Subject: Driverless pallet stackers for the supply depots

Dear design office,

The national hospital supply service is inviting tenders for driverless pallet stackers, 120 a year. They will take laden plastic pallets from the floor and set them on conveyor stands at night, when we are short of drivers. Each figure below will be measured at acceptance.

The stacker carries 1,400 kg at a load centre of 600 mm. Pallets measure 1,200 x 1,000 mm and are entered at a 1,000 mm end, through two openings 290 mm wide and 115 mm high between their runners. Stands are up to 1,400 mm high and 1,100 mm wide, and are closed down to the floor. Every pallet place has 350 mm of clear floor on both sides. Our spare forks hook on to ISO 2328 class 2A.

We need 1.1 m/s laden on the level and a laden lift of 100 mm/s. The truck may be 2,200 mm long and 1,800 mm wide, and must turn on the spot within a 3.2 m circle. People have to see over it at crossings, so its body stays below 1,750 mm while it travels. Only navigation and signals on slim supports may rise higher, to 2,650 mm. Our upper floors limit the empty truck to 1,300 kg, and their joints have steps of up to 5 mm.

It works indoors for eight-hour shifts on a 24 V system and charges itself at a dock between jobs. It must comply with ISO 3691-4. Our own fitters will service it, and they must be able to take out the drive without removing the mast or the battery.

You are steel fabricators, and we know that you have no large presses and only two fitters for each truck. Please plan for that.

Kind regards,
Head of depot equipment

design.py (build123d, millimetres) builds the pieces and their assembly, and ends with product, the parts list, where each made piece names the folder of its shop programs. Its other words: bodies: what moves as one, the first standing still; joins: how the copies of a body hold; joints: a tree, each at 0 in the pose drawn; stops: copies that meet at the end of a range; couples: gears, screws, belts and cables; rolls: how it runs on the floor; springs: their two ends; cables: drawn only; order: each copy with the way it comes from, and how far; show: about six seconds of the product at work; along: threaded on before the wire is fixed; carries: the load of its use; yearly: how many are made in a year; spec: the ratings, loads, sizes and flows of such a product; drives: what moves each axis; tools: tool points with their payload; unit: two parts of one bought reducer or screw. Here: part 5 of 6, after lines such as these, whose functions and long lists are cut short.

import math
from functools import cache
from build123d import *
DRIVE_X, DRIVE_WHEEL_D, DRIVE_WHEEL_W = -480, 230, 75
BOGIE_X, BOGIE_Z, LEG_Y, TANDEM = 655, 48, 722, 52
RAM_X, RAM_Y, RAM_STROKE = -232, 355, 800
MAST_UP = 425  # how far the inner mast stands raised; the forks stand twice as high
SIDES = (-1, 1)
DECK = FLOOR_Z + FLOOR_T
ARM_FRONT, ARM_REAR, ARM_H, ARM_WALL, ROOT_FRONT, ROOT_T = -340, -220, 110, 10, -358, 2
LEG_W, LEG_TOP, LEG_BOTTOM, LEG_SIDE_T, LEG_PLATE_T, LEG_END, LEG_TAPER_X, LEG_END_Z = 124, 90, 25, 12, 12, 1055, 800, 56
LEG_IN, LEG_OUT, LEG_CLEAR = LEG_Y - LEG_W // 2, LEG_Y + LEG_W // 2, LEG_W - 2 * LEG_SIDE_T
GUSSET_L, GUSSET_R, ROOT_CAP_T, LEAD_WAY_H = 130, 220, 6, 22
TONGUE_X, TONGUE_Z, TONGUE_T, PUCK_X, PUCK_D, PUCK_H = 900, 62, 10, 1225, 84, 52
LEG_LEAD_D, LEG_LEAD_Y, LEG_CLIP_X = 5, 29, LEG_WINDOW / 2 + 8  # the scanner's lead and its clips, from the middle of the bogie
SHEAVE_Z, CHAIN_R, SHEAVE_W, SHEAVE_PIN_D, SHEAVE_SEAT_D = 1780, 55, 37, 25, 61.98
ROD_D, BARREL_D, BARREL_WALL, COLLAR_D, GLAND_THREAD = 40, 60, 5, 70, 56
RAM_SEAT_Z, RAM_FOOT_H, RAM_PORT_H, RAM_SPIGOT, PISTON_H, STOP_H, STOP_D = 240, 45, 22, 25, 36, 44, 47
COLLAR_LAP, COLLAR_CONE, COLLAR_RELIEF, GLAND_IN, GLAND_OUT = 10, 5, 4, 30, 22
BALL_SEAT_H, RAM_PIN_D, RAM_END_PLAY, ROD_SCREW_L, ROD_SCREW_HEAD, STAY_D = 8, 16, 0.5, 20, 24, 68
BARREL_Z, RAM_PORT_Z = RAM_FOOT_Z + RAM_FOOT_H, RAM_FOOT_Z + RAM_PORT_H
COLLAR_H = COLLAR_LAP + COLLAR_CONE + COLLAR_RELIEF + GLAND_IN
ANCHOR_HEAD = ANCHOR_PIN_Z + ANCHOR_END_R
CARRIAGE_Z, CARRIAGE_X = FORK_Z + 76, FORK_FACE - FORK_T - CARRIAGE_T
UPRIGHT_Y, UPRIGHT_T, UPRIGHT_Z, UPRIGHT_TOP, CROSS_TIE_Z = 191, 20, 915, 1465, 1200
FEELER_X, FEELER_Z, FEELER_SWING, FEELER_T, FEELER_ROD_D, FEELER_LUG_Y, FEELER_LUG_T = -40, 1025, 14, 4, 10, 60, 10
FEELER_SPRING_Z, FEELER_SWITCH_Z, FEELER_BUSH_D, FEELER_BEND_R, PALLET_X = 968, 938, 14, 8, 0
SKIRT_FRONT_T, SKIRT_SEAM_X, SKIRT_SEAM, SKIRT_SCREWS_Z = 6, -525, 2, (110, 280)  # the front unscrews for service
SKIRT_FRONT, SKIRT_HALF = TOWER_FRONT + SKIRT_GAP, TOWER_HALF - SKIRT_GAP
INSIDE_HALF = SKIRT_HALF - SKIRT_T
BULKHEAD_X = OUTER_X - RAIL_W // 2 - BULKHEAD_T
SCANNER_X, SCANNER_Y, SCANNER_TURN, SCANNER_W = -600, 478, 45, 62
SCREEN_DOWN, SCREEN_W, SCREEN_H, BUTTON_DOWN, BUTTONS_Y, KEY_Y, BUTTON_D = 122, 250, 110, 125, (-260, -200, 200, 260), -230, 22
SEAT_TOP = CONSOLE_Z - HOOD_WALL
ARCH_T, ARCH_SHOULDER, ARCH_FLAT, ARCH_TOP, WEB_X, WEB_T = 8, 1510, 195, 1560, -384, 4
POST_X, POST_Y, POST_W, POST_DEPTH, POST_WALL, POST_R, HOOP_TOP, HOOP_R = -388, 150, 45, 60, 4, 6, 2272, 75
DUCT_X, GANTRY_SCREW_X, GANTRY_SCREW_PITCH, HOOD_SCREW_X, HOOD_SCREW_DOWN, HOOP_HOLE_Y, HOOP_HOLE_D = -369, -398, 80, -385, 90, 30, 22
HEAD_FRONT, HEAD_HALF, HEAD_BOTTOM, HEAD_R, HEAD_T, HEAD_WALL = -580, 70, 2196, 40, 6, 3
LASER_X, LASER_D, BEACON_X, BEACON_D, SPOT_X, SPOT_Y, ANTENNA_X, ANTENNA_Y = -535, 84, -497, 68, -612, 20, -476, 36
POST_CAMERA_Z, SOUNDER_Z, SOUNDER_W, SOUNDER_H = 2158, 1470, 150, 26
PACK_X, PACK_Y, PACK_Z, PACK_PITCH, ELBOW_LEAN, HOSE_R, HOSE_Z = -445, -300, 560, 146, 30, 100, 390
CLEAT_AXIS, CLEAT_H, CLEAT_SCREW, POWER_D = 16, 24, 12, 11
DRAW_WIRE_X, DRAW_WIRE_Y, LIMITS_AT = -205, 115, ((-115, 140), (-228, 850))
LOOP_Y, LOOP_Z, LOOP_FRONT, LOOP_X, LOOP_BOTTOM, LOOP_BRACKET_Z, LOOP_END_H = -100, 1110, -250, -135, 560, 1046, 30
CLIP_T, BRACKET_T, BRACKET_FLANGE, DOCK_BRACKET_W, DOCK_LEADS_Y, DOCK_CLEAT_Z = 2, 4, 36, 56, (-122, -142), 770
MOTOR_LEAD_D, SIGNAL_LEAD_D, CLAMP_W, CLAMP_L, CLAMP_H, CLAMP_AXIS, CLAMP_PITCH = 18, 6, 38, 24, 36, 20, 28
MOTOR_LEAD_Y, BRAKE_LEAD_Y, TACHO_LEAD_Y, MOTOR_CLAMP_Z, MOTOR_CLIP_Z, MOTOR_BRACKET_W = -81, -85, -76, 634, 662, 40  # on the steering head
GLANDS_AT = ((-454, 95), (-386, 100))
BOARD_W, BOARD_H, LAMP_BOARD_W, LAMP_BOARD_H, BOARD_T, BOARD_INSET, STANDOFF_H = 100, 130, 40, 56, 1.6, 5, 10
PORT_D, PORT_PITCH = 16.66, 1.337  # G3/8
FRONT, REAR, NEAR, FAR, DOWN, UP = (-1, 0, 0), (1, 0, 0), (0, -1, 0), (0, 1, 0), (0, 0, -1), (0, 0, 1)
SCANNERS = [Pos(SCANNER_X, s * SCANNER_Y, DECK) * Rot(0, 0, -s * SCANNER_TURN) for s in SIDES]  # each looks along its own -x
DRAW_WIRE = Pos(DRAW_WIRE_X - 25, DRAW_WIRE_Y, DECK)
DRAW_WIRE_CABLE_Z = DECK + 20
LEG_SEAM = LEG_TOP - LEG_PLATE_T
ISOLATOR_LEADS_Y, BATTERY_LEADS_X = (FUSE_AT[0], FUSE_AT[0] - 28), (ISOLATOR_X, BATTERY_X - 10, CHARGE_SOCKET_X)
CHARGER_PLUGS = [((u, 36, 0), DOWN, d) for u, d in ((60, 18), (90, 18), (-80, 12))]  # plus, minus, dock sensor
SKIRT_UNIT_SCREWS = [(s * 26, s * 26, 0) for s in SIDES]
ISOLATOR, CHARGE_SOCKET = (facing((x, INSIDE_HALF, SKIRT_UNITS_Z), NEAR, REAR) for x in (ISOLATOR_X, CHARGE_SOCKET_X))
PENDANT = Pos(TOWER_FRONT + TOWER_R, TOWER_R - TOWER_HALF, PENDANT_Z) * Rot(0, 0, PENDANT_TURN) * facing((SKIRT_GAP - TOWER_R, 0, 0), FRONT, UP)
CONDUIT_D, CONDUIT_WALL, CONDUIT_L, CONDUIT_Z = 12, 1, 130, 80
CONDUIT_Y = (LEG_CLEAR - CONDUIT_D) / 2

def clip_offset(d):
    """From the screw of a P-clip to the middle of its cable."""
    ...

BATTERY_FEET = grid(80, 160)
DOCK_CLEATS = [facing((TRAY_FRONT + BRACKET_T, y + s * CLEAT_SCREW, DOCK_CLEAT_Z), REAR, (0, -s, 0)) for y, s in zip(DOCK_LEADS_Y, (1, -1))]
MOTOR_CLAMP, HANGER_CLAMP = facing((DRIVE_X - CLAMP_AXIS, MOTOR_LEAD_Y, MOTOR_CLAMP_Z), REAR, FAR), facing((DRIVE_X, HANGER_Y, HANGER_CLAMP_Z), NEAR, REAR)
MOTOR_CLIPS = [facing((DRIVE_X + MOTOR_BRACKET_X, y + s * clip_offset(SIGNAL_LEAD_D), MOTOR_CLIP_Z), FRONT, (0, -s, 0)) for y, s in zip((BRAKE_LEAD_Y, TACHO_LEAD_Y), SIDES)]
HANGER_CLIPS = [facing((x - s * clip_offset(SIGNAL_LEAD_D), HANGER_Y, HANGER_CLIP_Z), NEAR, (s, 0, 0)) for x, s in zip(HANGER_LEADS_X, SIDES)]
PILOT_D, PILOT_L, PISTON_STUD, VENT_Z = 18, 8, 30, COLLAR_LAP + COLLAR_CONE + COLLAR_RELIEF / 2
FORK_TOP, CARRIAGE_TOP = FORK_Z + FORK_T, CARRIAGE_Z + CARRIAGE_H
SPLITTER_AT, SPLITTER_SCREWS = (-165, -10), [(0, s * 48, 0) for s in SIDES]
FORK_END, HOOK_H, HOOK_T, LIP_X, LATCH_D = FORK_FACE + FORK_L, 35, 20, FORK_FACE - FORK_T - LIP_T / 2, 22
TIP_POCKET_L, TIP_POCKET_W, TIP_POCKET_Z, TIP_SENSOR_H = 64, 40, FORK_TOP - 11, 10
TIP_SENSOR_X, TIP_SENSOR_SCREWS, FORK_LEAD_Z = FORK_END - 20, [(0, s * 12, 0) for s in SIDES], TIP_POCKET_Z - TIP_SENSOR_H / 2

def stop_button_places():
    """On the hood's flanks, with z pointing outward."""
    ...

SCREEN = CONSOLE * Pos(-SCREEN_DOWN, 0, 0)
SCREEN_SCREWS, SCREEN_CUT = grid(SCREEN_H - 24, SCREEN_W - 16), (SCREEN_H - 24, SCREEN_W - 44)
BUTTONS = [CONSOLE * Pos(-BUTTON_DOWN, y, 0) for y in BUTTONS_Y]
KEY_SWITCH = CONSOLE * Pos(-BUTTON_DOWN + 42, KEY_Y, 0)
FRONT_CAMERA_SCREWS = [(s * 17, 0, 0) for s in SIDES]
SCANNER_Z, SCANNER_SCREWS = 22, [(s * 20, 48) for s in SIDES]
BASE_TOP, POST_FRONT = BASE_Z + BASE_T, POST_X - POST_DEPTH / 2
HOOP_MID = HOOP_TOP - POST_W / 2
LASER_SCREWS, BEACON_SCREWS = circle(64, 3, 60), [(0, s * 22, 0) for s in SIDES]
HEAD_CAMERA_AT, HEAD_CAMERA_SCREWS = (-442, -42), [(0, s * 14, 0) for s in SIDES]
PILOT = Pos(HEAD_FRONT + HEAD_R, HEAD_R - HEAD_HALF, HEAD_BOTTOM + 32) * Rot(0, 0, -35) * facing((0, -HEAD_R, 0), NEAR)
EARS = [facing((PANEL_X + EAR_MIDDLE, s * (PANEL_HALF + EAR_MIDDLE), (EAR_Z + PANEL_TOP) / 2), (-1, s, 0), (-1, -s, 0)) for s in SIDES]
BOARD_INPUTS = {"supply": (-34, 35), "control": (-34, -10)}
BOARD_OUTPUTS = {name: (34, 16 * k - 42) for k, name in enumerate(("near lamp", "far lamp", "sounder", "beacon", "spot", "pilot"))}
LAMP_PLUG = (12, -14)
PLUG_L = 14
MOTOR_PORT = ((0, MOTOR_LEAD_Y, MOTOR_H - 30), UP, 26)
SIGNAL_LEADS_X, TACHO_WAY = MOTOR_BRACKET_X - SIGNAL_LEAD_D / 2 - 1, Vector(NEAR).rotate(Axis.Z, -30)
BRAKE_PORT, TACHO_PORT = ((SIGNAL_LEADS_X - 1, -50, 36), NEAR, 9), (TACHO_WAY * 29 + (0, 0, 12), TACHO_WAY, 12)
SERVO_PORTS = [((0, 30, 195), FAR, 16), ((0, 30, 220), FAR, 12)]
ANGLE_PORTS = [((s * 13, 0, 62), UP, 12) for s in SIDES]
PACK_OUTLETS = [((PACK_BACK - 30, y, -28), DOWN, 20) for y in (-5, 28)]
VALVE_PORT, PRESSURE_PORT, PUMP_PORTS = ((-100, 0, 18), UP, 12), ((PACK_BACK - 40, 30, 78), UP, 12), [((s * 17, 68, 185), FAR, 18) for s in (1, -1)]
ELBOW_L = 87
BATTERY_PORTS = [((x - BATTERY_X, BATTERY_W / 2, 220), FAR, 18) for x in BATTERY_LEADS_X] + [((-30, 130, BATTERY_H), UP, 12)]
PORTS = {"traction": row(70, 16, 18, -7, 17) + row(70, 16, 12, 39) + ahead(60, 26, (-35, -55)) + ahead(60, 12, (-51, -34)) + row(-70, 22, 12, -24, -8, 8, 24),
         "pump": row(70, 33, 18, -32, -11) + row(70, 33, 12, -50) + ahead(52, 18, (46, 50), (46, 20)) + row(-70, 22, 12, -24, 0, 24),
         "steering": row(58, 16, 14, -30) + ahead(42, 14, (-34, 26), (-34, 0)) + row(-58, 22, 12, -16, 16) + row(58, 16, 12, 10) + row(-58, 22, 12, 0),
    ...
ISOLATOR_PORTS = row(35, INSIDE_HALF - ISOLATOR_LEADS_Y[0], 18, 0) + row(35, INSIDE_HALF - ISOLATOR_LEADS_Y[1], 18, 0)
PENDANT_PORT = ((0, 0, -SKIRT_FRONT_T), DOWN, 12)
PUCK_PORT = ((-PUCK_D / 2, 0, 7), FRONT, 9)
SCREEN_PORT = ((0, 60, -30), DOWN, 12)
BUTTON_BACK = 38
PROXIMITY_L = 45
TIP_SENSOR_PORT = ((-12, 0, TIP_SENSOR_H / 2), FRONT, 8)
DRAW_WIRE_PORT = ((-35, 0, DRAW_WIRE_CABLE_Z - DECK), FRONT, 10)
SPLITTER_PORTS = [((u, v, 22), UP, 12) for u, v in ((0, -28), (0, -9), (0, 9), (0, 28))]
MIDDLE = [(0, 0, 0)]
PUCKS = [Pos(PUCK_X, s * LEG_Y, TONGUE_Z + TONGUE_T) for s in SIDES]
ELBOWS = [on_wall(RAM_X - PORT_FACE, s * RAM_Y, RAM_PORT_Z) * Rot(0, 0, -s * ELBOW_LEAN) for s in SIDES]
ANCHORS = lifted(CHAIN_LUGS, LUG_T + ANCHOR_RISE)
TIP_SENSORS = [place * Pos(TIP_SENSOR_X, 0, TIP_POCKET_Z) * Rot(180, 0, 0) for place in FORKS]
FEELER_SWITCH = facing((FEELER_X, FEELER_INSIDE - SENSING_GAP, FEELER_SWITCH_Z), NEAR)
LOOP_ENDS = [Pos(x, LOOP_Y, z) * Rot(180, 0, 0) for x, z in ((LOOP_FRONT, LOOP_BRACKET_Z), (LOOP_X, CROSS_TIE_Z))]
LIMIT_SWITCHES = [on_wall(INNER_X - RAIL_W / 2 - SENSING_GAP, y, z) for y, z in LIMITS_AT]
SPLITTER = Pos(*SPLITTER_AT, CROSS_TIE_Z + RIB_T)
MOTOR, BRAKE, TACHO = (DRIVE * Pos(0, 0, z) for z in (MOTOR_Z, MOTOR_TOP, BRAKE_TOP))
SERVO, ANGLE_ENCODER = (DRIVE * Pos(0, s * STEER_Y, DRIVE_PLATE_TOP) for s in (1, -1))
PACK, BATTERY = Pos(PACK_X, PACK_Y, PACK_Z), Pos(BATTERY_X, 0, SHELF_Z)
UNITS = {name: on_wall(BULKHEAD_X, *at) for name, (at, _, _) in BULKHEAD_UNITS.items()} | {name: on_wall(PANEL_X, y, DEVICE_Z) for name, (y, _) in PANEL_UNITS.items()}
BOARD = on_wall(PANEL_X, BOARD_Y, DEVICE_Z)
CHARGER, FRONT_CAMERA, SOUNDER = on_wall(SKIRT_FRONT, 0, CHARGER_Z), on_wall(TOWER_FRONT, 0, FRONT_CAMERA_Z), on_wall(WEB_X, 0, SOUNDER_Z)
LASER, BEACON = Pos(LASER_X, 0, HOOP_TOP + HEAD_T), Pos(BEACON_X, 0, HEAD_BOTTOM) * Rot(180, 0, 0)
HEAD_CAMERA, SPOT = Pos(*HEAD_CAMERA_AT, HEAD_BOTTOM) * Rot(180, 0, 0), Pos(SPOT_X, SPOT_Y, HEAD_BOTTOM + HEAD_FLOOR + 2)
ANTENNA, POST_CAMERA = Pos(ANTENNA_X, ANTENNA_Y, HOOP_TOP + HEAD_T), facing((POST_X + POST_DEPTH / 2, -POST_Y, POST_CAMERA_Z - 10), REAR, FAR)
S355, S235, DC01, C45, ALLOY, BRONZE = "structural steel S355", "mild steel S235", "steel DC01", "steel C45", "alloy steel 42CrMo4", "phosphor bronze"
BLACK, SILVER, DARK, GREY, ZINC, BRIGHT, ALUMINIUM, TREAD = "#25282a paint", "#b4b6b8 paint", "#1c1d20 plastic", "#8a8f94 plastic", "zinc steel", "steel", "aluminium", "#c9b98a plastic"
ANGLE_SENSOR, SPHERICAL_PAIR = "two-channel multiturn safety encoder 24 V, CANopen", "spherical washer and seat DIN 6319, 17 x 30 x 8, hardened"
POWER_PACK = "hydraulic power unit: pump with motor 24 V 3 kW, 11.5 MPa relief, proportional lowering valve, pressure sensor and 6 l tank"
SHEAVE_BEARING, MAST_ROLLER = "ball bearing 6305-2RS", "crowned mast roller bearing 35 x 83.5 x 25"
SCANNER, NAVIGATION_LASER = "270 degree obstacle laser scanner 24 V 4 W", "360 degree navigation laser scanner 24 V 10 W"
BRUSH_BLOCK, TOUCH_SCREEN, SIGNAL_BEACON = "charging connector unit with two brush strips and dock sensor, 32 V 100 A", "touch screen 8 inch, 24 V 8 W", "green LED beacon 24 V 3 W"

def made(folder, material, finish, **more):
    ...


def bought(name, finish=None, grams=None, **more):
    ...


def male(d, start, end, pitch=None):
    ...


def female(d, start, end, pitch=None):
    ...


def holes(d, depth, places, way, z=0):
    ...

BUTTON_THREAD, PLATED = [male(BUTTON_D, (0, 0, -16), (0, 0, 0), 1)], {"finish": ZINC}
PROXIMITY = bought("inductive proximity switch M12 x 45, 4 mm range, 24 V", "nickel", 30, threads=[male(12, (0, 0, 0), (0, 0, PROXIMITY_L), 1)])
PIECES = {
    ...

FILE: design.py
    "Encoder washer": bought("shaft end washer 4.5 x 20 x 2", ZINC, 5, material="steel"),
    "Encoder pinion screw": bought("ISO4762 M4x10"),
    # Hydraulics
    "Pack block": bought(POWER_PACK, ALUMINIUM, 5400),
    "Pack motor": bought(POWER_PACK, DARK, 11500),
    "Pack tank": bought(POWER_PACK, "#e6e0c8 plastic", 6000),
    "Pack screw": bought("ISO4762 M8x20"),
    "Ram foot": made("ram_foot", S355, BLACK),
    "Ram barrel": made("ram_barrel", S355, BLACK),
    "Ram collar": made("ram_collar", S355, BLACK, threads=[female(GLAND_THREAD, (0, 0, COLLAR_H), (0, 0, COLLAR_H - GLAND_IN), 1.5)]),
    "Ram gland": made("ram_gland", C45, ZINC, threads=[male(GLAND_THREAD, (0, 0, 0), (0, 0, GLAND_IN - 4), 1.5)]),
    "Rod band": bought("split guide band 40 x 43 x 15, filled PTFE", "#6b4a2b plastic", 6, flexible=True),
    "Wiper": bought("rod wiper 40 x 48 x 4", "#2a5fc0 plastic", 3, material="polyurethane rubber"),
    "Piston rod": made("piston_rod", "hardened shaft steel", "chrome", threads=[female(16, (0, 0, PILOT_L + 1), (0, 0, PISTON_STUD + 2))]),
    "Piston": made("piston", C45, BRIGHT, threads=[male(16, (0, 0, PISTON_H + STOP_H + PISTON_STUD), (0, 0, PISTON_H + STOP_H + PILOT_L + 4))]),
    "Piston seal": bought("U-cup piston seal 42 x 50 x 6, 250 bar", "#2a5fc0 plastic", 4, material="polyurethane rubber"),
    "Piston band": bought("split guide band 47 x 50 x 15, filled PTFE", "#6b4a2b plastic", 7, flexible=True),
    "Spherical seat": bought(SPHERICAL_PAIR, "blackened steel", 13, material="steel"),
    "Spherical washer": bought(SPHERICAL_PAIR, "blackened steel", 12, material="steel"),
    "Ram foot clip": bought("DIN6799 12"),
    "Rod screw": bought("shoulder screw ISO 7379 16 x 20, M12", "blackened steel", 80, material="steel", threads=[male(12, (0, 0, -ROD_SCREW_L - 18), (0, 0, -ROD_SCREW_L))]),
    "Burst valve": bought("hose burst valve G3/8 with captive face seal and swivel elbow, 250 bar", ZINC, 290, material="steel", threads=[male(PORT_D, (0, 0, -12), (0, 0, 0), PORT_PITCH)]),
    # Inner mast
    "Inner rail": made("inner_rail", S355, BLACK),
    "Far inner rail": made("far_inner_rail", S355, BLACK),
    "Top tie": made("top_tie", S355, BLACK),
    "Low tie": made("low_tie", S355, BLACK),
    "Head cheek": made("head_cheek", S355, BLACK),
    "Head block": made("head_block", S355, BLACK),
    "Sheave": made("sheave", ALLOY, "blackened steel"),
    "Sheave inner ring": bought(SHEAVE_BEARING, BRIGHT, 80, material="steel"),
    "Sheave outer ring": bought(SHEAVE_BEARING, BRIGHT, 150, material="steel"),
    "Sheave washer": bought("support washer DIN 988 25 x 35 x 3", BRIGHT, 11, material="steel"),
    "Sheave pin": made("sheave_pin", ALLOY, ZINC),
    "Keeper": made("keeper", S355, BLACK),
    "Keeper screw": bought("ISO4762 M6x16") | PLATED,
    "Roller stub": made("roller_stub", S355, BRIGHT),
    "Roller inner ring": bought(MAST_ROLLER, BRIGHT, 215, material="steel"),
    "Roller": bought(MAST_ROLLER, BRIGHT, 610, material="steel"),
    "Pad shim": bought("steel shim pack 20 x 44, 0 to 3 thick, picked at assembly", BRIGHT, 14, material="steel"),
    "Side pad": made("side_pad", BRONZE, "bronze"),
    "Pad screw": bought("ISO7380 M8x16"),
    "Chain anchor": made("chain_anchor", ALLOY, "blackened steel"),
    "Chain pin": bought("hardened leaf chain anchor pin 6 x 29, with head and groove", BRIGHT, 7, material="steel"),
    "Chain clip": bought("DIN6799 5"),
    "Anchor washer": bought("ISO7089 M12"),
    "Anchor nut": bought("ISO4032 M12"),
    "Anchor jam nut": bought("ISO4032 M12"),
    "Split pin": bought("split pin ISO 1234 3.2 x 22", ZINC, 1.5, material="steel", set=True),
    "Anchor locknut": bought("ISO4035 M12"),
    # Carriage
    "Carriage plate": made("carriage_plate", S355, BLACK),
    "Upright": made("upright", S355, BLACK),
    "Cross tie": made("cross_tie", S355, BLACK),
    "Chain lug": made("chain_lug", S355, BLACK),
    "Lug gusset": made("lug_gusset", S355, BLACK),
    "Fork": bought("forged fork arm 100 x 40 x 1150, ISO 2328 class 2A, 1000 kg at 600, with sensor pocket and lead bore", BLACK, 49000, material=ALLOY,
                   threads=[female(LATCH_D, (LIP_X, 0, CARRIAGE_TOP + HOOK_H), (LIP_X, 0, CARRIAGE_TOP), 1.5), *holes(4, 7, [(TIP_SENSOR_X, v, TIP_POCKET_Z) for _, v, _ in TIP_SENSOR_SCREWS], UP)]),
    "Fork latch": bought("spring latch pin for class 2 forks, M22 x 1.5", ZINC, 190, material="steel", threads=[male(LATCH_D, (0, 0, 5 - HOOK_H), (0, 0, 0), 1.5)]),
    "Tip sensor": bought("flat photoelectric sensor 24 V", DARK, 25),
    "Tip sensor screw": bought("ISO7380 M4x16"),
    "Backrest hoop": made("backrest_hoop", S235, BLACK),
    "Backrest bar": made("backrest_bar", S235, BLACK),
    "Backrest washer": bought("ISO7089 M12"),
    "Backrest screw": bought("ISO4762 M12x35") | PLATED,
    "Feeler lug": made("feeler_lug", S355, BLACK, threads=[female(12, (FEELER_X, FEELER_SWITCH_Z, 0), (FEELER_X, FEELER_SWITCH_Z, FEELER_LUG_T), 1)]),
    "Feeler plate": made("feeler_plate", S355, ZINC),
    "Feeler rod": made("feeler_rod", S355, ZINC),
    "Feeler clip": bought("DIN6799 8"),
    "Feeler bush": bought("flanged bronze bush 10 x 14 x 10", "bronze", 11, material="sintered bronze"),
    "Spring peg": made("spring_peg", S235, ZINC),
    "Feeler spring": made("feeler_spring", "spring steel", BRIGHT),
    "Pallet switch": PROXIMITY,
    "Splitter": bought("M12 sensor distribution box, 24 V", "#d8b21c plastic", 110),
    "Splitter screw": bought("ISO4762 M4x12"),
    "Wire eye": bought("eye screw M6", ZINC, 10, material="steel", threads=[male(6, (0, 0, -9), (0, 0, 0))]),
    "Loop bracket": made("loop_bracket", S235, ZINC),
    "Loop bracket screw": bought("ISO4762 M5x12"),
    "Loop end": bought("end link of an 18 x 24 energy chain, with strain relief", DARK, 14, material="PA6"),
    "Loop end screw": bought("ISO4762 M4x8"),
    # Supply and controls
    "Height encoder": bought("two-channel safety draw-wire encoder 2 m, 24 V", ALUMINIUM, 750),
    "Height encoder screw": bought("ISO4762 M6x12"),
    "Limit switch": PROXIMITY,
    "Switch nut": bought("ISO4035 M12x1"),
    "Traction controller": bought("traction controller 24 V 250 A, CAN, with pre-charge and brake output", DARK, 1700),
    "Steering controller": bought("servo controller 24 V 60 A, CAN, with key input, pre-charge and safe torque off", DARK, 600),
    "Pump controller": bought("pump controller 24 V 250 A, CAN, with pre-charge and proportional valve output", DARK, 1400),
    "Main fuse": bought("fuse holder with 250 A fuse, 32 V", "#b4332a plastic", 180),
    "Fuse box": bought("bus bar box 32 V 300 A with key relay and fuses of 200, 125, 40, 10 and 5 A", "#50565c plastic", 1300),
    "Main contactor": bought("contactor 24 V 250 A with mirror contact", DARK, 650),
    "Charge contactor": bought("two-pole contactor 24 V 125 A with mirror contact", DARK, 620),
    "Computer": bought("fanless industrial computer 24 V 35 W, CAN and Ethernet", ALUMINIUM, 1600),
    "Network switch": bought("Ethernet switch with wireless client and powered ports, 24 V 30 W", "#2b4a7a paint", 600),
    "Converter": bought("isolated DC converter 24 V to 24 V 200 W, fused outputs", ALUMINIUM, 700),
    "Safety controller": bought("safety controller 24 V 8 W, two channels", "#e2c018 plastic", 650),
    "Traction controller screw": bought("ISO4762 M6x16"),
    "Pump controller screw": bought("ISO4762 M6x16"),
    "Bulkhead screw": bought("ISO4762 M5x12"),
    "Battery isolator": bought("battery isolator switch 32 V 300 A, lockable, for panel mounting", "#b4332a plastic", 620, threads=holes(5, 12, SKIRT_UNIT_SCREWS, UP)),
    "Charging socket": bought("touch-proof charging socket 32 V 35 A with pilot contact and cap", DARK, 240, threads=holes(5, 12, SKIRT_UNIT_SCREWS, UP)),
    "Skirt screw": bought("ISO7380 M5x20"),
    "Pendant socket": bought("panel socket M16 x 1.5 with cap, 24 V, for the service pendant", DARK, 25, threads=[male(16, (0, 0, -SKIRT_FRONT_T), (0, 0, 0), 1.5)]),
    "Cleat": bought("two-part cleat for 11 mm cable", DARK, 7, material="PA6"),
    "Cleat screw": bought("ISO4762 M4x30"),
    "Riser duct": bought("slotted wiring duct 50 x 80, 440 long", GREY, 170, material="PVC"),
    "Base duct": bought("slotted wiring duct 50 x 60, 440 long", GREY, 130, material="PVC"),
    "Tray duct": bought("slotted wiring duct 50 x 80, 140 long", GREY, 60, material="PVC"),
    "Plate duct": bought("slotted wiring duct 50 x 60, 620 long", GREY, 160, material="PVC"),
    "Duct screw": bought("ISO7380 M4x6"),
    "Battery tray": made("battery_tray", S235, ZINC),
    "Battery guide": made("battery_guide", S235, ZINC),
    "Tray washer": bought("ISO7089 M8"),
    "Tray screw": bought("ISO4762 M8x25"),
    "Cable bracket": made("cable_bracket", S235, ZINC),
    "Cable bracket screw": bought("ISO4762 M6x10"),
    "Lead hanger": made("lead_hanger", S235, ZINC),
    "Hanger screw": bought("ISO4762 M6x12"),
    "Lead clamp": bought("two-part strain relief clamp for 18 mm cable, 24 long", DARK, 28, material="PA6"),
    "Clamp screw": bought("ISO4762 M4x40"),
    "Small clip": bought("P-clip for 6 mm cable, 10 wide", ZINC, 3, material="steel"),
    "Leg clip": bought("P-clip for 5 mm cable, 10 wide", ZINC, 3, material="steel"),
    "Clip screw": bought("ISO7380 M4x6"),
    "Battery": bought("LiFePO4 battery 25.6 V 180 Ah with protection board, thermistors, plugs and fused charge port", "#39424c paint", 58000, threads=holes(8, 15, BATTERY_FEET, UP)),
    "Battery screw": bought("ISO4762 M8x20"),
    "Electrical plate": made("electrical_plate", S235, ZINC),
    "Plate screw": bought("ISO4762 M5x12"),
    "Unit screw": bought("ISO4762 M4x8"),
    "Pillar": bought("hexagon spacer M3 x 10, male and female", "brass", 2, material="brass", threads=[male(3, (0, 0, -4), (0, 0, 0)), female(3, (0, 0, STANDOFF_H), (0, 0, 3))]),
    "Interface board": made("interface_board", "FR4", "green"),
    "Lamp board": made("lamp_board", "FR4", "white"),
    "Board screw": bought("ISO4762 M3x6"),
    # Base fittings
    "Skirt": made("skirt", S235, BLACK),
    "Skirt front screw": bought("ISO7380 M8x20"),
    "Edge rail": made("edge_rail", "aluminium 6063-T6", ALUMINIUM),
    "Safety edge": bought("safety edge 32 x 34 with clip foot, 24 V, two channels", "black rubber", 1600, material="rubber EPDM"),
    "Edge screw": bought("ISO7380 M6x12"),
    "Scanner bracket": made("scanner_bracket", S235, BLACK),
    "Bracket screw": bought("ISO4762 M6x12"),
    "Scanner body": bought(SCANNER, "#3f78d0 plastic", 190, threads=holes(4, 8, [(SCANNER_W / 2, y, z) for y, z in SCANNER_SCREWS], FRONT)),
    "Scanner hood": bought(SCANNER, DARK, 60),
    "Scanner screw": bought("ISO4762 M4x10"),
    "Cable gland": bought("split cable gland M16 x 1.5 for leads with plugs", "nickel", 22, threads=[male(16, (0, 0, -9), (0, 0, 0), 1.5)]),
    "Charging base": bought(BRUSH_BLOCK, DARK, 1200),
    "Charging block": bought(BRUSH_BLOCK, "#5fbf78 plastic", 700),
    "Plus strip": bought(BRUSH_BLOCK, "copper", 90),
    "Minus strip": bought(BRUSH_BLOCK, "copper", 90),
    "Charging block screw": bought("ISO4762 M8x30"),
    "Reflector": bought("self-adhesive amber reflector 78 x 22", "#f0a020 plastic", 8, material="acrylic"),
    # Covers and console
    "Front shell": made("front_shell", DC01, SILVER),
    "Shell peg": bought("ISO2338 10x20"),
    "Shell washer": bought("thick washer DIN 7349 6.4 x 17 x 3", ZINC, 5, material="steel"),
    "Shell screw": bought("ISO7380 M6x16"),
    "Lens": made("lens", "acrylic", "#f4f2ea plastic"),
    "Grip": made("grip", "PA12", "#8f9296 paint"),
    "Front camera": bought("Ethernet camera 24 V 3 W", DARK, 90, threads=holes(4, 8, FRONT_CAMERA_SCREWS, UP)),
    "Front camera screw": bought("ISO7380 M4x8"),
    "Side cover": made("side_cover", DC01, SILVER),
    "Near side cover": made("near_side_cover", DC01, SILVER),
    "Side cover screw": bought("ISO7380 M6x12") | PLATED,
    "Hood": made("hood", "ABS", "#38393c plastic"),
    "Hood screw": bought("ISO7380 M5x12"),
    "Screen bezel": bought(TOUCH_SCREEN, DARK, 520, threads=holes(4, 8, SCREEN_SCREWS, UP)),
    "Screen glass": bought(TOUCH_SCREEN, "#9fb0c0 plastic", 60),
    "Screen screw": bought("ISO7380 M4x10"),
    "Push button": bought("push button 22 mm, 24 V", "stainless steel", 35, threads=BUTTON_THREAD),
    "Key switch": bought("key switch 22 mm, 24 V, with its key", "chrome", 60, threads=BUTTON_THREAD),
    "Stop button": bought("emergency stop button 22 mm, 24 V, two break contacts", "#d8283a plastic", 55, threads=BUTTON_THREAD),
    "Button nut": bought("knurled ring nut M22 x 1", DARK, 3, threads=[female(BUTTON_D, (0, 0, 0), (0, 0, 6), 1)]),
    # Gantry
    "Gantry pad": made("gantry_pad", S355, ZINC),
    "Bridge base": made("bridge_base", S235, SILVER),
    "Arch": made("arch", S235, SILVER),
    "Bridge web": made("bridge_web", S235, SILVER),
    "Bridge rib": made("bridge_rib", S235, SILVER),
    "Hoop": made("hoop", S235, SILVER),
    "Head plate": made("head_plate", S235, SILVER),
    "Hoop bush": bought("nylon snap bush for a 22 mm hole", DARK, 1, material="PA6"),
    "Gantry screw": bought("ISO4762 M8x25"),
    "Sounder": bought("voice sounder 24 V 5 W", DARK, 120),
    "Sounder screw": bought("ISO7380 M4x8"),
    "Laser base": bought(NAVIGATION_LASER, DARK, 450, threads=holes(5, 10, LASER_SCREWS, UP)),
    "Laser window": bought(NAVIGATION_LASER, "#5a1e16 plastic", 300),
    "Laser cap": bought(NAVIGATION_LASER, DARK, 100),
    "Laser screw": bought("ISO4762 M5x12"),
    "Antenna": bought("rod antenna 2.4 and 5 GHz, M10 foot", DARK, 35, threads=[male(10, (0, 0, -14), (0, 0, 0), 0.75)]),
    "Antenna nut": bought("ISO4035 M10x0.75"),
    "Head cover": made("head_cover", "PA12", SILVER),
    "Head insert": bought("INSERT M4x6"),
    "Head screw": bought("ISO7380 M4x12"),
    "Beacon base": bought(SIGNAL_BEACON, DARK, 80, threads=holes(4, 8, BEACON_SCREWS, UP)),
    "Beacon dome": bought(SIGNAL_BEACON, "#35f055 plastic", 50),
    "Head camera": bought("depth camera 24 V 4 W", DARK, 80, threads=holes(4, 8, HEAD_CAMERA_SCREWS, UP)),
    "Head floor screw": bought("ISO7380 M4x12"),
    "Spot lamp": bought("blue LED floor spot lamp 24 V 6 W", "#1d2230 paint", 260, threads=holes(6, 10, MIDDLE, UP)),
    "Spot lamp screw": bought("ISO7380 M6x16"),
    "Pilot lamp": bought("snap-in LED indicator 12 mm, 24 V", DARK, 6),
    "Post camera": bought("load camera on its arm, 24 V 3 W", DARK, 120),
    "Post camera screw": bought("ISO4762 M4x8"),
    # Load
    "Pallet": bought("plastic pallet 1200 x 1000 with three runners", "#2a6cb4 plastic", 18000, prop=True),
}


# Cables
def rounded(vector):
    return [round(k, 2) + 0 for k in vector]


def tip(place, port):
    """The end of a plug."""
    at, way, _ = port
    return (place * Pos(Vector(at) + Vector(way) * PLUG_L)).position


def socket(unit, number):
    return tip(UNITS[unit], PORTS[unit][number])


def point(place, x=0, y=0, z=0):
    return (place * Pos(x, y, z)).position


def cable(d, finish, *way, on="chassis", radius=None):
    """A cable through corners that are rounded to 3.5 diameters, or to a fourth number.
    "z860 x-331 y" moves on to that height, then to that x, then to the y of the point that follows; "@body" hands it to another body."""
    corners = []
    for k, item in enumerate(way):
        if not isinstance(item, str):
            corners.append((on, Vector(*tuple(item)[:3]), (tuple(item)[3:] or [radius or 3.5 * d])[0]))
        elif item[0] == "@":
            on = item[1:]
        else:
            for move in item.split():
                at, axis = list(corners[-1][1]), "xyz".index(move[0])
                at[axis] = float(move[1:] or tuple(next(p for p in way[k:] if not isinstance(p, str)))[axis])
                corners.append((on, Vector(at), radius or 3.5 * d))
    through = []
    for k, (body, p, bend) in enumerate(corners):
        before = (p - corners[k - 1][1] if k else corners[1][1] - p).normalized()
        after = (corners[k + 1][1] - p).normalized() if k < len(corners) - 1 else before
        run = bend * math.tan(math.radians(before.get_angle(after)) / 2)
        for at, heading in ((p - before * run, before), (p + after * run, after)):
            if not through or (at - Vector(through[-1][1])).length > 0.5:
                through.append([body, rounded(at), rounded(heading)])
    return {"d": d, "finish": finish, "through": through}


def board_plug(name):
    return point(BOARD, *(BOARD_INPUTS | BOARD_OUTPUTS)[name], STANDOFF_H + BOARD_T + 2)


def under_console(place, depth=BUTTON_BACK):
    """From below to the back of a button."""
    bend = point(place, z=-depth - 24)
    return [bend - (0, 0, 24), bend, point(place, z=-depth)]


def to_lamp_board(ear):
    bend = point(ear, *LAMP_PLUG, STANDOFF_H + 30)
    return [bend - (0, 0, 24), bend, point(ear, *LAMP_PLUG, STANDOFF_H + BOARD_T + 2)]


def up_the_post(s, lane):
    """Through seat and bridge into a post of the gantry."""
    return [(DUCT_X, s * (POST_Y + lane), SEAT_TOP - 30)]


def into_head(s, lane, rise):
    """Up a post, round the hoop and out through its front wall."""
    z = HOOP_MID + rise
    return [*up_the_post(s, lane), (DUCT_X, s * (POST_Y + lane), z, HOOP_R + rise), (DUCT_X, s * HOOP_HOLE_Y, z), (POST_FRONT - 5, s * HOOP_HOLE_Y, z)]


def along_leg(s):
    """Through the skirt, under the root cover into the leg's open end, and past the bogie in its clips and conduit to the scanner at the tip."""
    x, z, over_tongue = (ROOT_FRONT + ROOT_T + ARM_FRONT) / 2, DECK + LEAD_WAY_H / 2, (TONGUE_Z + TONGUE_T + LEG_SEAM) / 2
    clipped, plug = LEG_SEAM - LEG_LEAD_D / 2 - 1, tip(PUCKS[s > 0], PUCK_PORT)
    bogie = [*[(-LEG_CLIP_X + k * 14, LEG_LEAD_Y, clipped) for k in SIDES], (-CONDUIT_L / 2 - 10, CONDUIT_Y, CONDUIT_Z)]
    bogie = [(BOGIE_X + u, s * (LEG_Y - v), height) for u, v, height in bogie + [(-u, v, height) for u, v, height in bogie[::-1]]]
    return [(x, s * (INSIDE_HALF - 4), z), (x, s * (LEG_Y - LEG_LEAD_Y), z), (ARM_REAR, s * (LEG_Y - LEG_LEAD_Y), z), *bogie,
            (TONGUE_X - 20, plug.Y, over_tongue), (LEG_END + 20, plug.Y, over_tongue), plug - (30, 0, 0), plug]


def to_corner_scanner(s):
    (x, z), plug = GLANDS_AT[0], lambda out: point(SCANNERS[s > 0], 0, s * (SCANNER_W / 2 + out), SCANNER_Z + 18)
    return [(x, s * (INSIDE_HALF - 4), z), (x, plug(PLUG_L + 16).Y, z), plug(PLUG_L + 16), plug(PLUG_L)]


def to_safety_edge(s):
    """Down from its gland and along the foot of the root cover."""
    x, z = GLANDS_AT[1]
    return [(x, s * (INSIDE_HALF - 4), z), f"y{s * (SKIRT_HALF + 36)} z", (x, s * LEG_OUT, DECK + 2)]


def to_pendant():
    bend = point(PENDANT, z=-SKIRT_FRONT_T - PLUG_L - 24)
    return [bend + (0, 0, 24), bend, tip(PENDANT, PENDANT_PORT)]


def to_ram(n, height):
    """Into the swivel elbow of a burst valve, from a bend at a height."""
    return [point(ELBOWS[n], 0, (height - RAM_PORT_Z) / math.cos(math.radians(ELBOW_LEAN)), ELBOW_L), point(ELBOWS[n], 0, 30, ELBOW_L)]


def in_clip(place):
    return point(place, clip_offset(SIGNAL_LEAD_D), 0, SIGNAL_LEAD_D / 2 + 1)


def steering_loop(fixed, turning, rise):
    """Up from the hanger's clamp, in a free arch over the servo, and down into the clamp on the motor, above which it rises so far."""
    top, span = turning.Z + rise + CLAMP_L / 2, math.hypot(*tuple(fixed - turning)[:2])
    return [fixed, (fixed.X, fixed.Y, top, span - rise), "@steering head", (turning.X, turning.Y, top, rise)]


def to_motor_encoder():
    """From its clip, round behind the motor's bracket."""
    plug = tip(TACHO, TACHO_PORT)
    corner = plug + TACHO_WAY * ((DRIVE_X + SIGNAL_LEADS_X - plug.X) / TACHO_WAY.X)
    return [(corner.X, TACHO_LEAD_Y, plug.Z), corner, plug]


def to_dock(n):
    """Down through its cleat, and round the steering head's sweep to the brush block."""
    x, plug = point(DOCK_CLEATS[n], z=CLEAT_AXIS).X, tip(CHARGER, CHARGER_PLUGS[n])
    return [(x, DOCK_LEADS_Y[n], DOCK_CLEAT_Z - 50), plug + (44, 0, 120), plug + (44, 0, 0), plug]


def hanging_loop():
    """From the fixed end of the energy chain to its end on the carriage."""
    radius, (fixed, moving) = (LOOP_X - LOOP_FRONT) / 2, (point(place, z=LOOP_END_H) for place in LOOP_ENDS)
    return [fixed, "@inner mast", (fixed.X, fixed.Y, LOOP_BOTTOM, radius), (moving.X, moving.Y, LOOP_BOTTOM, radius), "@carriage", moving]


def to_fork_tip(s, port):
    """Down behind the carriage plate, into the heel and along the bore of the blade."""
    plug = tip(SPLITTER, SPLITTER_PORTS[port])
    return [plug, f"z{plug.Z + 25} y{s * (UPRIGHT_Y - 50)} x{CARRIAGE_LEADS_X} z y", tip(TIP_SENSORS[s > 0], TIP_SENSOR_PORT)]


CARRIAGE_LEADS_X = CARRIAGE_X - 19
NEAR_HOSE_Z = RAM_PORT_Z + (tip(PACK, PACK_OUTLETS[0]).Y + RAM_Y) / math.tan(math.radians(ELBOW_LEAN))
PLUS, MINUS, POWER, SIGNAL, NETWORK, HOSE = "#c0281e plastic", "black rubber", "#e07818 plastic", "#2c2e30 plastic", "#2e8a57 plastic", "black rubber"

# Supply rails; the return is B-, and the frame carries no current
#   B+       25.6 V, 250 A, 35 mm2: battery, main fuse, isolator, fuse box. From there through the main contactor and back to the box's switched bar:
#            traction controller, pump controller (200 A fuse) and steering controller (40 A fuse, 2 x 6 mm2). Travel is held to a creep while the pump runs.
#   Key      25.6 V, 5 A fuse, ahead of the main contactor: the key relay feeds each of the three controllers by a lead of its own; they pre-charge their capacitors before the contactor may close.
#   Dock     29 V, 100 A, 125 A fuse, two cores of 35 mm2: brush block, two-pole charge contactor, fuse box. The strips are dead until the dock sensor answers.
#   Socket   29 V, 30 A: straight to the battery's fused charge port, so that a flat battery is charged with everything off.
#   Aux      25.6 V, 10 A fuse, through the key relay to the converter.
#   24 V     8 A, fused outputs of the converter: computer, network switch (with the laser and cameras), safety controller, interface board.
# Motors, brake and encoders
#   Traction motor 75 A, 190 A peak, and its brake 1.5 A: traction controller. Its encoder, two channels: safety controller.
#   Steering motor 21 A, 60 A peak for 2 s, and its encoder: steering controller. Angle encoder: steering controller and, on its safe channel, safety controller,
#            which checks it against the motor's encoder and picks speed limit and scanner field by it.
#   Pump motor 130 A, 160 A at the relief valve, and proportional lowering valve 0.8 A: pump controller, which ramps both down to 10 mm/s at the forks.
#   Draw-wire height encoder, two channels: safety controller, which checks it against the mast switches and passes the height on to the computer.
#            With the forks over 500 up, or the height unknown, it holds travel to 0.3 m/s; with them lower, the empty truck tips at 0.40 g or more, and the brake gives 0.28 at most.
#   Battery's protection board and the three controllers: the computer's CAN bus.
# Sensors, buttons and lamps
#   Two stop buttons, safety edge, two corner scanners, two leg scanners, two mast switches, pallet switch, fork tip sensors, pressure sensor, dock sensor,
#            service pendant and reset button: safety controller. It drives both contactors and reads their mirror contacts.
#            It stops the lift over 105 bar for 0.3 s, which lets the starting surge pass, and stops lowering under 5 bar, when the forks have landed and the chains slacken.
#   A trip opens the main contactor, takes the torque off the three controllers by a lead to each, drops the brake, stops the pump and shuts the lowering valve.
#   Screen and three buttons: computer. Laser, three cameras and antenna: network switch. Lamp boards, beacon, spot, pilot lamp and sounder: interface board.
CABLES = [
    *[cable(14, "blackened steel", point(ANCHORS[n], z=ANCHOR_HEAD), "@inner mast", f"z{SHEAVE_Z + CHAIN_R} x", "@carriage", point(ANCHORS[n + 2], z=ANCHOR_HEAD), radius=CHAIN_R) for n in (0, 1)],
    # Draw wire, and hoses DN10 with room for their crimped ends
    cable(1, "steel", point(DRAW_WIRE, 25, 0, 88), "@carriage", (DRAW_WIRE_X, DRAW_WIRE_Y, CROSS_TIE_Z - 20)),
    cable(16, HOSE, tip(PACK, PACK_OUTLETS[0]), *to_ram(0, NEAR_HOSE_Z), radius=HOSE_R),
    cable(16, HOSE, tip(PACK, PACK_OUTLETS[1]), "z", *to_ram(1, HOSE_Z), radius=HOSE_R),
    # Battery, main fuse, isolator, fuse box and main contactor
    cable(POWER_D, PLUS, tip(BATTERY, BATTERY_PORTS[0]), "y z865 x", socket("fuse", 0)),
    cable(POWER_D, PLUS, socket("fuse", 1), "z500 x", tip(ISOLATOR, ISOLATOR_PORTS[0])),
    cable(POWER_D, PLUS, tip(ISOLATOR, ISOLATOR_PORTS[1]), "z500 x z", socket("fuse box", 0)),
    cable(POWER_D, MINUS, tip(BATTERY, BATTERY_PORTS[1]), f"y{ISOLATOR_LEADS_Y[0]} z x", socket("fuse box", 1)),
    *[cable(POWER_D, PLUS, socket("fuse box", 2 + n), f"z{z} y", socket("main", n), radius=bend) for n, (z, bend) in enumerate(((696, 45), (678, 60)))],
    # Charging: the socket's twin lead, and the dock's two cores through the charge contactor
    cable(POWER_D, POWER, tip(BATTERY, BATTERY_PORTS[2]), "y", tip(CHARGE_SOCKET, ISOLATOR_PORTS[0])),
    *[cable(POWER_D, colour, socket("fuse box", 8 + n), f"z{700 - 15 * n} y", socket("charge", n)) for n, colour in enumerate((PLUS, MINUS))],
    *[cable(POWER_D, colour, socket("charge", 2 + n), "x", *to_dock(n)) for n, colour in enumerate((PLUS, MINUS))],
    # The three controllers and their key feeds
    *[cable(POWER_D, colour, socket("fuse box", 4 + n), socket("traction", n)) for n, colour in enumerate((PLUS, MINUS))],
    *[cable(POWER_D, colour, socket("fuse box", 6 + n), f"z{685 + 15 * n} y", socket("pump", n)) for n, colour in enumerate((PLUS, MINUS))],
    cable(10, POWER, socket("fuse box", 10), socket("steering", 0)),
    cable(5, SIGNAL, socket("fuse box", 11), socket("traction", 2)),
    cable(5, SIGNAL, socket("fuse box", 12), "z668 y", socket("pump", 2)),
    cable(5, SIGNAL, socket("fuse box", 13), socket("steering", 5)),
    # Traction motor (3 x 16 mm2 and Hall leads), brake and encoder, in cable for bending and twisting. Each is clamped at both ends of an arch 600 long,
    # which keeps a radius of 7.5 diameters and twists 150 degrees a metre at full lock
    cable(MOTOR_LEAD_D, POWER, socket("traction", 3), "x", *steering_loop(*[point(place, z=CLAMP_AXIS) for place in (HANGER_CLAMP, MOTOR_CLAMP)], 170), tip(MOTOR, MOTOR_PORT)),
    cable(SIGNAL_LEAD_D, SIGNAL, socket("traction", 4), "x", *steering_loop(in_clip(HANGER_CLIPS[0]), in_clip(MOTOR_CLIPS[0]), 144), "z", tip(BRAKE, BRAKE_PORT)),
    cable(SIGNAL_LEAD_D, SIGNAL, socket("safety", 0), "z867 y x-606 z520 x", *steering_loop(in_clip(HANGER_CLIPS[1]), in_clip(MOTOR_CLIPS[1]), 135), *to_motor_encoder()),

    # Steering motor, its encoder and both channels of the angle encoder
    cable(9, POWER, socket("steering", 1), "x-411 z651 y238 z x", tip(SERVO, SERVO_PORTS[0])),
    cable(5, SIGNAL, socket("steering", 2), "x-390 y225 z624 x z", tip(SERVO, SERVO_PORTS[1])),
    cable(5, SIGNAL, socket("steering", 4), "z450 y-66 x-375 z486 y x", tip(ANGLE_ENCODER, ANGLE_PORTS[1])),
    cable(5, SIGNAL, socket("safety", 7), "z846 x-390 y-156 z753 y-204 z462 x y", tip(ANGLE_ENCODER, ANGLE_PORTS[0])),
    # Pump motor, lowering valve and pressure sensor
    *[cable(POWER_D, colour, socket("pump", 3 + n), "x z", tip(PACK, PUMP_PORTS[n])) for n, colour in enumerate((PLUS, MINUS))],
    cable(5, SIGNAL, socket("pump", 7), "z453 y-198 z612 x y", tip(PACK, VALVE_PORT)),
    cable(4, SIGNAL, socket("safety", 5), "z855 y-207 z798 x z705 y", tip(PACK, PRESSURE_PORT)),
    # Control supply
    cable(7, POWER, socket("fuse box", 15), "y-24 x y", socket("converter", 2)),
    cable(5, SIGNAL, socket("fuse box", 14), "y-24 x-555 z1161 y z1290 x", *under_console(KEY_SWITCH)),
    cable(5, POWER, socket("converter", 0), "z879 y168 x-615 y x", socket("computer", 8)),
    cable(5, POWER, socket("converter", 1), "z864 y x-609 z900 x", socket("switch", 7)),
    cable(5, POWER, socket("converter", 3), "z1158 y x-609 z", board_plug("supply")),
    cable(5, POWER, socket("converter", 4), "z1152 x-618 y x", socket("safety", 18)),
    # Computer: CAN, Ethernet, console
    cable(5, SIGNAL, socket("computer", 6), "z849 y210 z885 y-174 z798 x-375 z432 x y", socket("traction", 5)),
    cable(5, SIGNAL, socket("traction", 7), "z453 y", socket("steering", 3)),
    cable(5, SIGNAL, socket("traction", 6), "z438 y", socket("pump", 5)),
    cable(5, SIGNAL, socket("computer", 3), "z1179 y z1233 x", tip(BATTERY, BATTERY_PORTS[3])),
    cable(6, SIGNAL, socket("computer", 7), "z873 x-627 y180 x-585 y z", board_plug("control")),
    cable(5, NETWORK, socket("computer", 5), "z1191 x-555 y x", socket("switch", 3)),
    cable(6, SIGNAL, socket("computer", 4), "z1173 y z1236 x", *under_console(SCREEN * Pos(SCREEN_PORT[0]), PLUG_L)),
    cable(4, SIGNAL, socket("computer", 0), "z1167 y231 z1197 y z1275 x", *under_console(BUTTONS[3])),
    cable(4, SIGNAL, socket("computer", 1), "z1167 x-600 y z1197 x-552 z1275 x", *under_console(BUTTONS[2])),
    cable(4, SIGNAL, socket("computer", 2), "z1161 x-600 y x-555 z1275 x", *under_console(BUTTONS[1])),
    cable(5, NETWORK, socket("switch", 6), "z897 y-27 x-615 y-81 x-579 y x-618 z1137 x", socket("safety", 19)),
    cable(5, NETWORK, socket("switch", 5), "z1176 y z", point(FRONT_CAMERA, z=-10)),
    # Stop circuit
    cable(4, SIGNAL, socket("safety", 21), "z1167 y-204 z1197 y x-552 z1275 x", *under_console(BUTTONS[0])),
    cable(5, SIGNAL, socket("safety", 22), "z1194 y z1233 x", *under_console(stop_button_places()[0])),
    cable(5, SIGNAL, socket("safety", 20), "z1155 x-618 z1191 x-564 y114 x-603 y315 x-552 z1332 y x", *under_console(stop_button_places()[1])),
    cable(5, SIGNAL, socket("safety", 1), "z858 y-159 x-606 y-195 z795 x-330 z453 y111 x-378 y x", socket("traction", 8)),
    cable(5, SIGNAL, socket("safety", 2), "z852 y-168 z798 x-480 z y", socket("main", 2)),
    cable(5, SIGNAL, socket("safety", 3), "z861 x-600 y-183 z795 x-417 z753 y z", socket("charge", 4)),
    cable(4, SIGNAL, socket("safety", 4), "z855 x-594 y-189 z807 x-366 z453 y x", socket("pump", 6)),
    cable(4, SIGNAL, socket("safety", 23), "y-342 z843 x-549 y-204 x-342 y-168 z444 x-372 y-30 x y", socket("steering", 6)),
    cable(5, SIGNAL, socket("safety", 24), "y-345 x-474 y-264 x-321 y-168 z426 y z111 x-357 z", (BULKHEAD_X - 20, DRAW_WIRE_Y, DRAW_WIRE_CABLE_Z), tip(DRAW_WIRE, DRAW_WIRE_PORT)),
    cable(4, SIGNAL, socket("safety", 6), "z900 x-621 z870 x-591 y51 z y", tip(CHARGER, CHARGER_PLUGS[2])),
    cable(5, SIGNAL, socket("safety", 8), "z867 y-309 x-630 y-345 z525 x y-381 z165 y", *to_pendant()),
    cable(5, SIGNAL, socket("safety", 9), "z873 y-336 x-510 z591 y-378 z x", *to_corner_scanner(-1)),
    cable(5, SIGNAL, socket("safety", 10), "z882 y-288 x-618 y-246 x-555 y-189 z813 x-360 z438 y363 z168 x z", *to_corner_scanner(1)),
    cable(4, SIGNAL, socket("safety", 11), "z885 x-612 z855 x-555 y-207 z804 x-321 z342 y-387 z192 x-357 z x", *to_safety_edge(-1)),
    cable(4, SIGNAL, socket("safety", 12), "z909 y-147 x-555 y-177 z831 x-348 z801 y-207 z438 y387 z x", *to_safety_edge(1)),
    cable(LEG_LEAD_D, SIGNAL, socket("safety", 13), "z894 y-123 z837 y-183 x-324 z426 x-384 y-225 z192 y-366 x z", *along_leg(-1)),
    cable(LEG_LEAD_D, SIGNAL, socket("safety", 14), "z861 x-558 y-264 x-606 y-201 z804 x-330 z441 y222 z192 y333 x-384 y369 x z", *along_leg(1)),
    cable(4, SIGNAL, socket("safety", 15), "z873 x-570 y-174 z804 x-321 z414 y z171 x-369 z", point(LIMIT_SWITCHES[0], z=PROXIMITY_L + PLUG_L)),
    cable(4, SIGNAL, socket("safety", 16), "z855 y-195 z819 x-369 z y", point(LIMIT_SWITCHES[1], z=PROXIMITY_L + PLUG_L)),
    # Carriage: through the energy chain to the splitter, and from there to the pallet switch and the fork tips. The chain is drawn round
    cable(18, DARK, *hanging_loop()),
    cable(8, SIGNAL, socket("safety", 17), "z891 y-336 x-489 z1050 y-267 x z", (BULKHEAD_X - 19, LOOP_Y - 32, LOOP_Z), "y x", *hanging_loop(),
          f"z{CROSS_TIE_Z + 110}", tip(SPLITTER, SPLITTER_PORTS[1]) + (0, 0, 64), tip(SPLITTER, SPLITTER_PORTS[1])),
    cable(4, SIGNAL, tip(SPLITTER, SPLITTER_PORTS[2]), "z", (CARRIAGE_LEADS_X, SPLITTER_AT[1], CROSS_TIE_Z + 66), "z x", point(FEELER_SWITCH, z=PROXIMITY_L + PLUG_L), on="carriage"),
    cable(4, SIGNAL, *to_fork_tip(-1, 0), on="carriage"),
    cable(4, SIGNAL, *to_fork_tip(1, 3), on="carriage"),
    # Lamps
    cable(4, SIGNAL, board_plug("near lamp"), "x-591 z1173 x y", *to_lamp_board(EARS[0])),
    cable(4, SIGNAL, board_plug("far lamp"), "x-591 y12 z1176 x y324 z1146 y", *to_lamp_board(EARS[1])),
    # Gantry
    cable(4, SIGNAL, board_plug("sounder"), "x-585 z1167 x-555 y z1362 x", *up_the_post(1, -12), "z", point(SOUNDER, -SOUNDER_W / 2 + 1, 0, WEB_X - DUCT_X)),
    cable(4, SIGNAL, board_plug("beacon"), "x-579 z1164 y108 z1353 x y", *into_head(1, 6, 0), (BEACON_X + 30, HOOP_HOLE_Y - 6, HOOP_MID), (BEACON_X, 0, HOOP_MID), point(BEACON, z=-10)),
    cable(4, SIGNAL, board_plug("spot"), "x-579 y39 z1155 y132 z1347 x y", *into_head(1, 12, 6), (LASER_X + 25, SPOT_Y, HOOP_MID + 6), (HEAD_FRONT + 25, SPOT_Y, HEAD_BOTTOM + 30), (SPOT_X + 9, SPOT_Y, HEAD_BOTTOM + 30)),
    cable(4, SIGNAL, board_plug("pilot"), "x-579 y-63 z1122 y-108 z1353 x y", *into_head(-1, 12, 6), (LASER_X + 50, -HOOP_HOLE_Y, HOOP_MID + 6), point(PILOT, z=-48), point(PILOT, z=-16)),
    cable(4, SIGNAL, socket("switch", 0), "z1167 y174 x-600 y z1197 x-552 z1365 x", *into_head(1, -6, -6), (ANTENNA_X, ANTENNA_Y, HOOP_MID - 6), point(ANTENNA, z=-14)),
    cable(5, NETWORK, socket("switch", 1), "z1155 y39 z1194 y-108 z1350 y x", *into_head(-1, -6, -6), (LASER_X + 70, -HOOP_HOLE_Y, HOOP_MID - 6), (LASER_X, 0, HOOP_MID - 6), point(LASER, z=-14)),
    cable(4, NETWORK, socket("switch", 2), "z1143 y60 x-606 z1182 y-123 x-555 z1359 y x", *into_head(-1, 6, 0), (*HEAD_CAMERA_AT, HOOP_MID), point(HEAD_CAMERA, z=-10)),
    cable(4, NETWORK, socket("switch", 4), "z1194 x-555 y-105 z1344 x z1374 y", *up_the_post(-1, -12), f"z{POST_CAMERA_Z - 200}", point(POST_CAMERA, 0, -80, -30), point(POST_CAMERA, z=-30), point(POST_CAMERA)),
]


def every(count, *names):
    return [f"{name}-{n}" for name in names for n in range(1, count + 1)]


def some(numbers, *names):
    return [f"{name}-{n}" for name in names for n in numbers]


def one(*names):
    return some([1], *names)


PAIR, ODD, EVEN = (1, 2), (1, 3), (2, 4)
HANDS = ((1, "near", NEAR, FAR), (2, "far", FAR, NEAR))  # copy, name, outward, inward
STUB_PARTS = ("Roller stub", "Roller inner ring", "Pad shim", "Side pad", "Pad screw")


def two(n):
    """The numbers of the two copies that belong to the n-th of something."""
    return (2 * n - 1, 2 * n)


def four(n):
    return two(2 * n - 1) + two(2 * n)


BODIES = {
    "chassis": one("Floor plate"),
    "steering head": one("Slewing inner ring", "Steering gear", "Gearbox case", "Motor housing", "Motor stator", "Brake magnet", "Motor encoder", "Stop sleeve", "Stop screw", "Motor bracket", "Lead clamp")
    + every(5, "Inner ring screw") + every(4, "Motor screw") + every(3, "Brake screw") + every(2, "Motor encoder screw", "Motor bracket screw", "Clamp screw", "Small clip", "Clip screw"),
    "drive wheel": one("Gearbox output", "Drive wheel hub", "Drive tyre") + every(5, "Wheel screw"),
    "layshaft": one("Gearbox layshaft"),
    "rotor": one("Gearbox input", "Motor rotor", "Brake disc"),
    "steering pinion": one("Steering shaft", "Steering pinion", "Steering key", "Pinion washer", "Pinion screw"),
    "encoder pinion": one("Encoder shaft", "Encoder pinion", "Encoder key", "Encoder washer", "Encoder pinion screw"),
    "inner mast": one("Inner rail", "Far inner rail", "Top tie", "Low tie") + every(6, "Sheave washer") + every(4, "Head cheek", "Sheave inner ring", "Keeper screw", *STUB_PARTS)
    + every(2, "Head block", "Sheave pin", "Keeper", "Piston rod", "Piston", "Piston seal", "Piston band", "Rod screw") + some(two(2), "Spherical seat", "Spherical washer"),
    "carriage": one("Carriage plate", "Cross tie", "Backrest hoop", "Pallet switch", "Splitter", "Wire eye", "Spring peg", "Feeler spring") + ["Switch nut-3", "Cable gland-7", "Loop end-2"]
    + some(range(5, 9), *STUB_PARTS) + every(2, "Upright", "Chain lug", "Fork", "Fork latch", "Tip sensor", "Backrest bar", "Feeler lug", "Feeler bush", "Splitter screw")
    + every(4, "Tip sensor screw", "Backrest washer", "Backrest screw", "Lug gusset")
    + some(two(2), "Chain anchor", "Chain pin", "Chain clip", "Anchor washer", "Anchor nut", "Anchor jam nut", "Anchor locknut", "Split pin", "Loop end screw"),
    "feeler": one("Feeler plate", "Feeler rod") + ["Spring peg-2"] + every(2, "Feeler clip"),
    "pallet": one("Pallet"),
    **{f"{hand} bogie": some(two(n), "Rocker", "Bogie bush", "Wheel axle") + some(four(n), "Wheel inner ring", "Wheel spacer", "Axle pin") for n, hand, _, _ in HANDS},
    **{f"load wheel {n}": some([n], "Load wheel hub", "Load wheel tyre") + some(two(n), "Wheel outer ring") for n in range(1, 5)},
    **{f"{hand} castor": some([n], "Castor fork") for n, hand, _, _ in HANDS},
    **{f"{hand} castor wheel": some([n], "Castor wheel") for n, hand, _, _ in HANDS},
    **{f"{hand} sheave": some([n], "Sheave") + some(two(n), "Sheave outer ring") for n, hand, _, _ in HANDS},
    **{f"roller {n}": some([n], "Roller") for n in range(1, 9)},
}


def joined(how, first, others):
    return [[first, other, how] for other in others]


# Screws, pistons and glands go in with threadlocker, which is not listed
JOINS = [
    *joined("weld", "Floor plate-1", one("Bulkhead", "Skirt side", "Near skirt side") + every(2, "Outer rail", "Arm", "Cheek", "Outer leg side", "Inner leg side", "Leg sole")),
    *joined("weld", "Bulkhead-1", one("Skirt side", "Near skirt side") + every(2, "Outer rail", "Arm", "Cheek", "Castor shelf", "Ram seat", "Anchor lug", "Tower rib") + every(6, "Cover lug")),
    ["Near skirt side-1", "Castor shelf-1", "weld"],
    ["Skirt side-1", "Castor shelf-2", "weld"],
    *joined("weld", "Gantry seat-1", every(2, "Tower rib")),
    *[[f"{a}-{n}", f"{b}-{n}", "weld"] for n in PAIR for a, b in (
        *[(plate, side) for plate in ("Leg top", "Leg nose", "Leg sole", "Root cap") for side in ("Outer leg side", "Inner leg side")],
        ("Arm", "Outer rail"), ("Arm", "Inner leg side"), ("Root cap", "Leg top"), ("Castor shelf", "Cheek"), ("Ram seat", "Outer rail"), ("Anchor lug", "Outer rail"),
        ("Tower rib", "Tray ledge"), ("Tower rib", "Shell post"), ("Ram foot", "Ram barrel"), ("Ram barrel", "Ram collar"))],
    *[[f"Conduit-{n}", f"Inner leg side-{n}", "solder"] for n in PAIR],  # brazed with a torch
    *joined("weld", "Top tie-1", one("Inner rail", "Far inner rail") + every(4, "Head cheek")),
    *joined("weld", "Low tie-1", one("Inner rail", "Far inner rail")),
    *joined("weld", "Inner rail-1", some(ODD, "Roller stub")),
    *joined("weld", "Far inner rail-1", some(EVEN, "Roller stub")),
    *[join for n in PAIR for join in joined("weld", f"Head block-{n}", some(two(n), "Head cheek")) + joined("weld", f"Upright-{n}", some((n + 4, n + 6), "Roller stub") + one("Cross tie"))],
    *joined("weld", "Carriage plate-1", every(2, "Upright", "Chain lug", "Feeler lug") + every(4, "Lug gusset")),
    *[join for n in PAIR for join in joined("weld", f"Chain lug-{n}", some(two(n), "Lug gusset"))],
    *joined("weld", "Battery tray-1", every(2, "Battery guide")),
    *joined("weld", "Backrest hoop-1", every(2, "Backrest bar")),
    *joined("weld", "Bridge base-1", one("Arch") + every(2, "Bridge web", "Bridge rib")),
    *joined("weld", "Arch-1", one("Hoop") + every(2, "Bridge web", "Bridge rib")),
    *joined("weld", "Hoop-1", one("Head plate")),
    *[[f"Rocker-{n}", f"Bogie bush-{n}", "press"] for n in range(1, 5)],
    *[[f"Rocker-{rocker}", f"Axle pin-{pin}", "press"] for n in PAIR for rocker, pin in zip(2 * two(n), four(n))],
    *[join for n in range(1, 5) for join in joined("press", f"Wheel axle-{n}", some(two(n), "Axle pin")) + joined("press", f"Load wheel hub-{n}", some(two(n), "Wheel outer ring"))],
    *[join for n in PAIR for join in joined("press", f"Sheave-{n}", some(two(n), "Sheave outer ring"))],
    *[[f"Roller stub-{n}", f"Roller inner ring-{n}", "press"] for n in range(1, 9)],
    *[[f"Chain pin-{n}", f"Chain clip-{n}", "snap"] for n in range(1, 5)],
    *[[f"Ram foot-{n}", f"Ram foot clip-{n}", "snap"] for n in PAIR],
    *joined("snap", "Feeler rod-1", every(2, "Feeler clip")),
    *[[f"Feeler lug-{n}", f"Feeler bush-{n}", "press"] for n in PAIR],
    ["Carriage plate-1", "Spring peg-1", "press"],
    ["Feeler plate-1", "Spring peg-2", "press"],
    ["Edge rail-1", "Safety edge-1", "snap"],
    *joined("press", "Bulkhead-1", every(2, "Shell peg")),
    *joined("glue", "Front shell-1", every(2, "Lens", "Grip")),  # elastic polyurethane
    ["Near skirt side-1", "Reflector-1", "glue"],
    ["Skirt side-1", "Reflector-2", "glue"],
    *joined("press", "Head cover-1", every(4, "Head insert")),  # heat-set
    *joined("snap", "Hoop-1", every(2, "Hoop bush")),
    ["Pilot lamp-1", "Head cover-1", "snap"],
]


def hinge(name, on, moves, place, **more):
    """About the z axis of a place."""
    return {"name": name, "type": "hinge", "on": on, "moves": moves, "at": rounded(place.position), "axis": rounded(Plane(place).z_dir), **more}


def slide(name, on, moves, at, axis, travel, **more):
    return {"name": name, "type": "slide", "on": on, "moves": moves, "at": list(at), "axis": list(axis), "range": list(travel), **more}


LIFT_RANGE = (-MAST_UP, RAM_STROKE - MAST_UP)
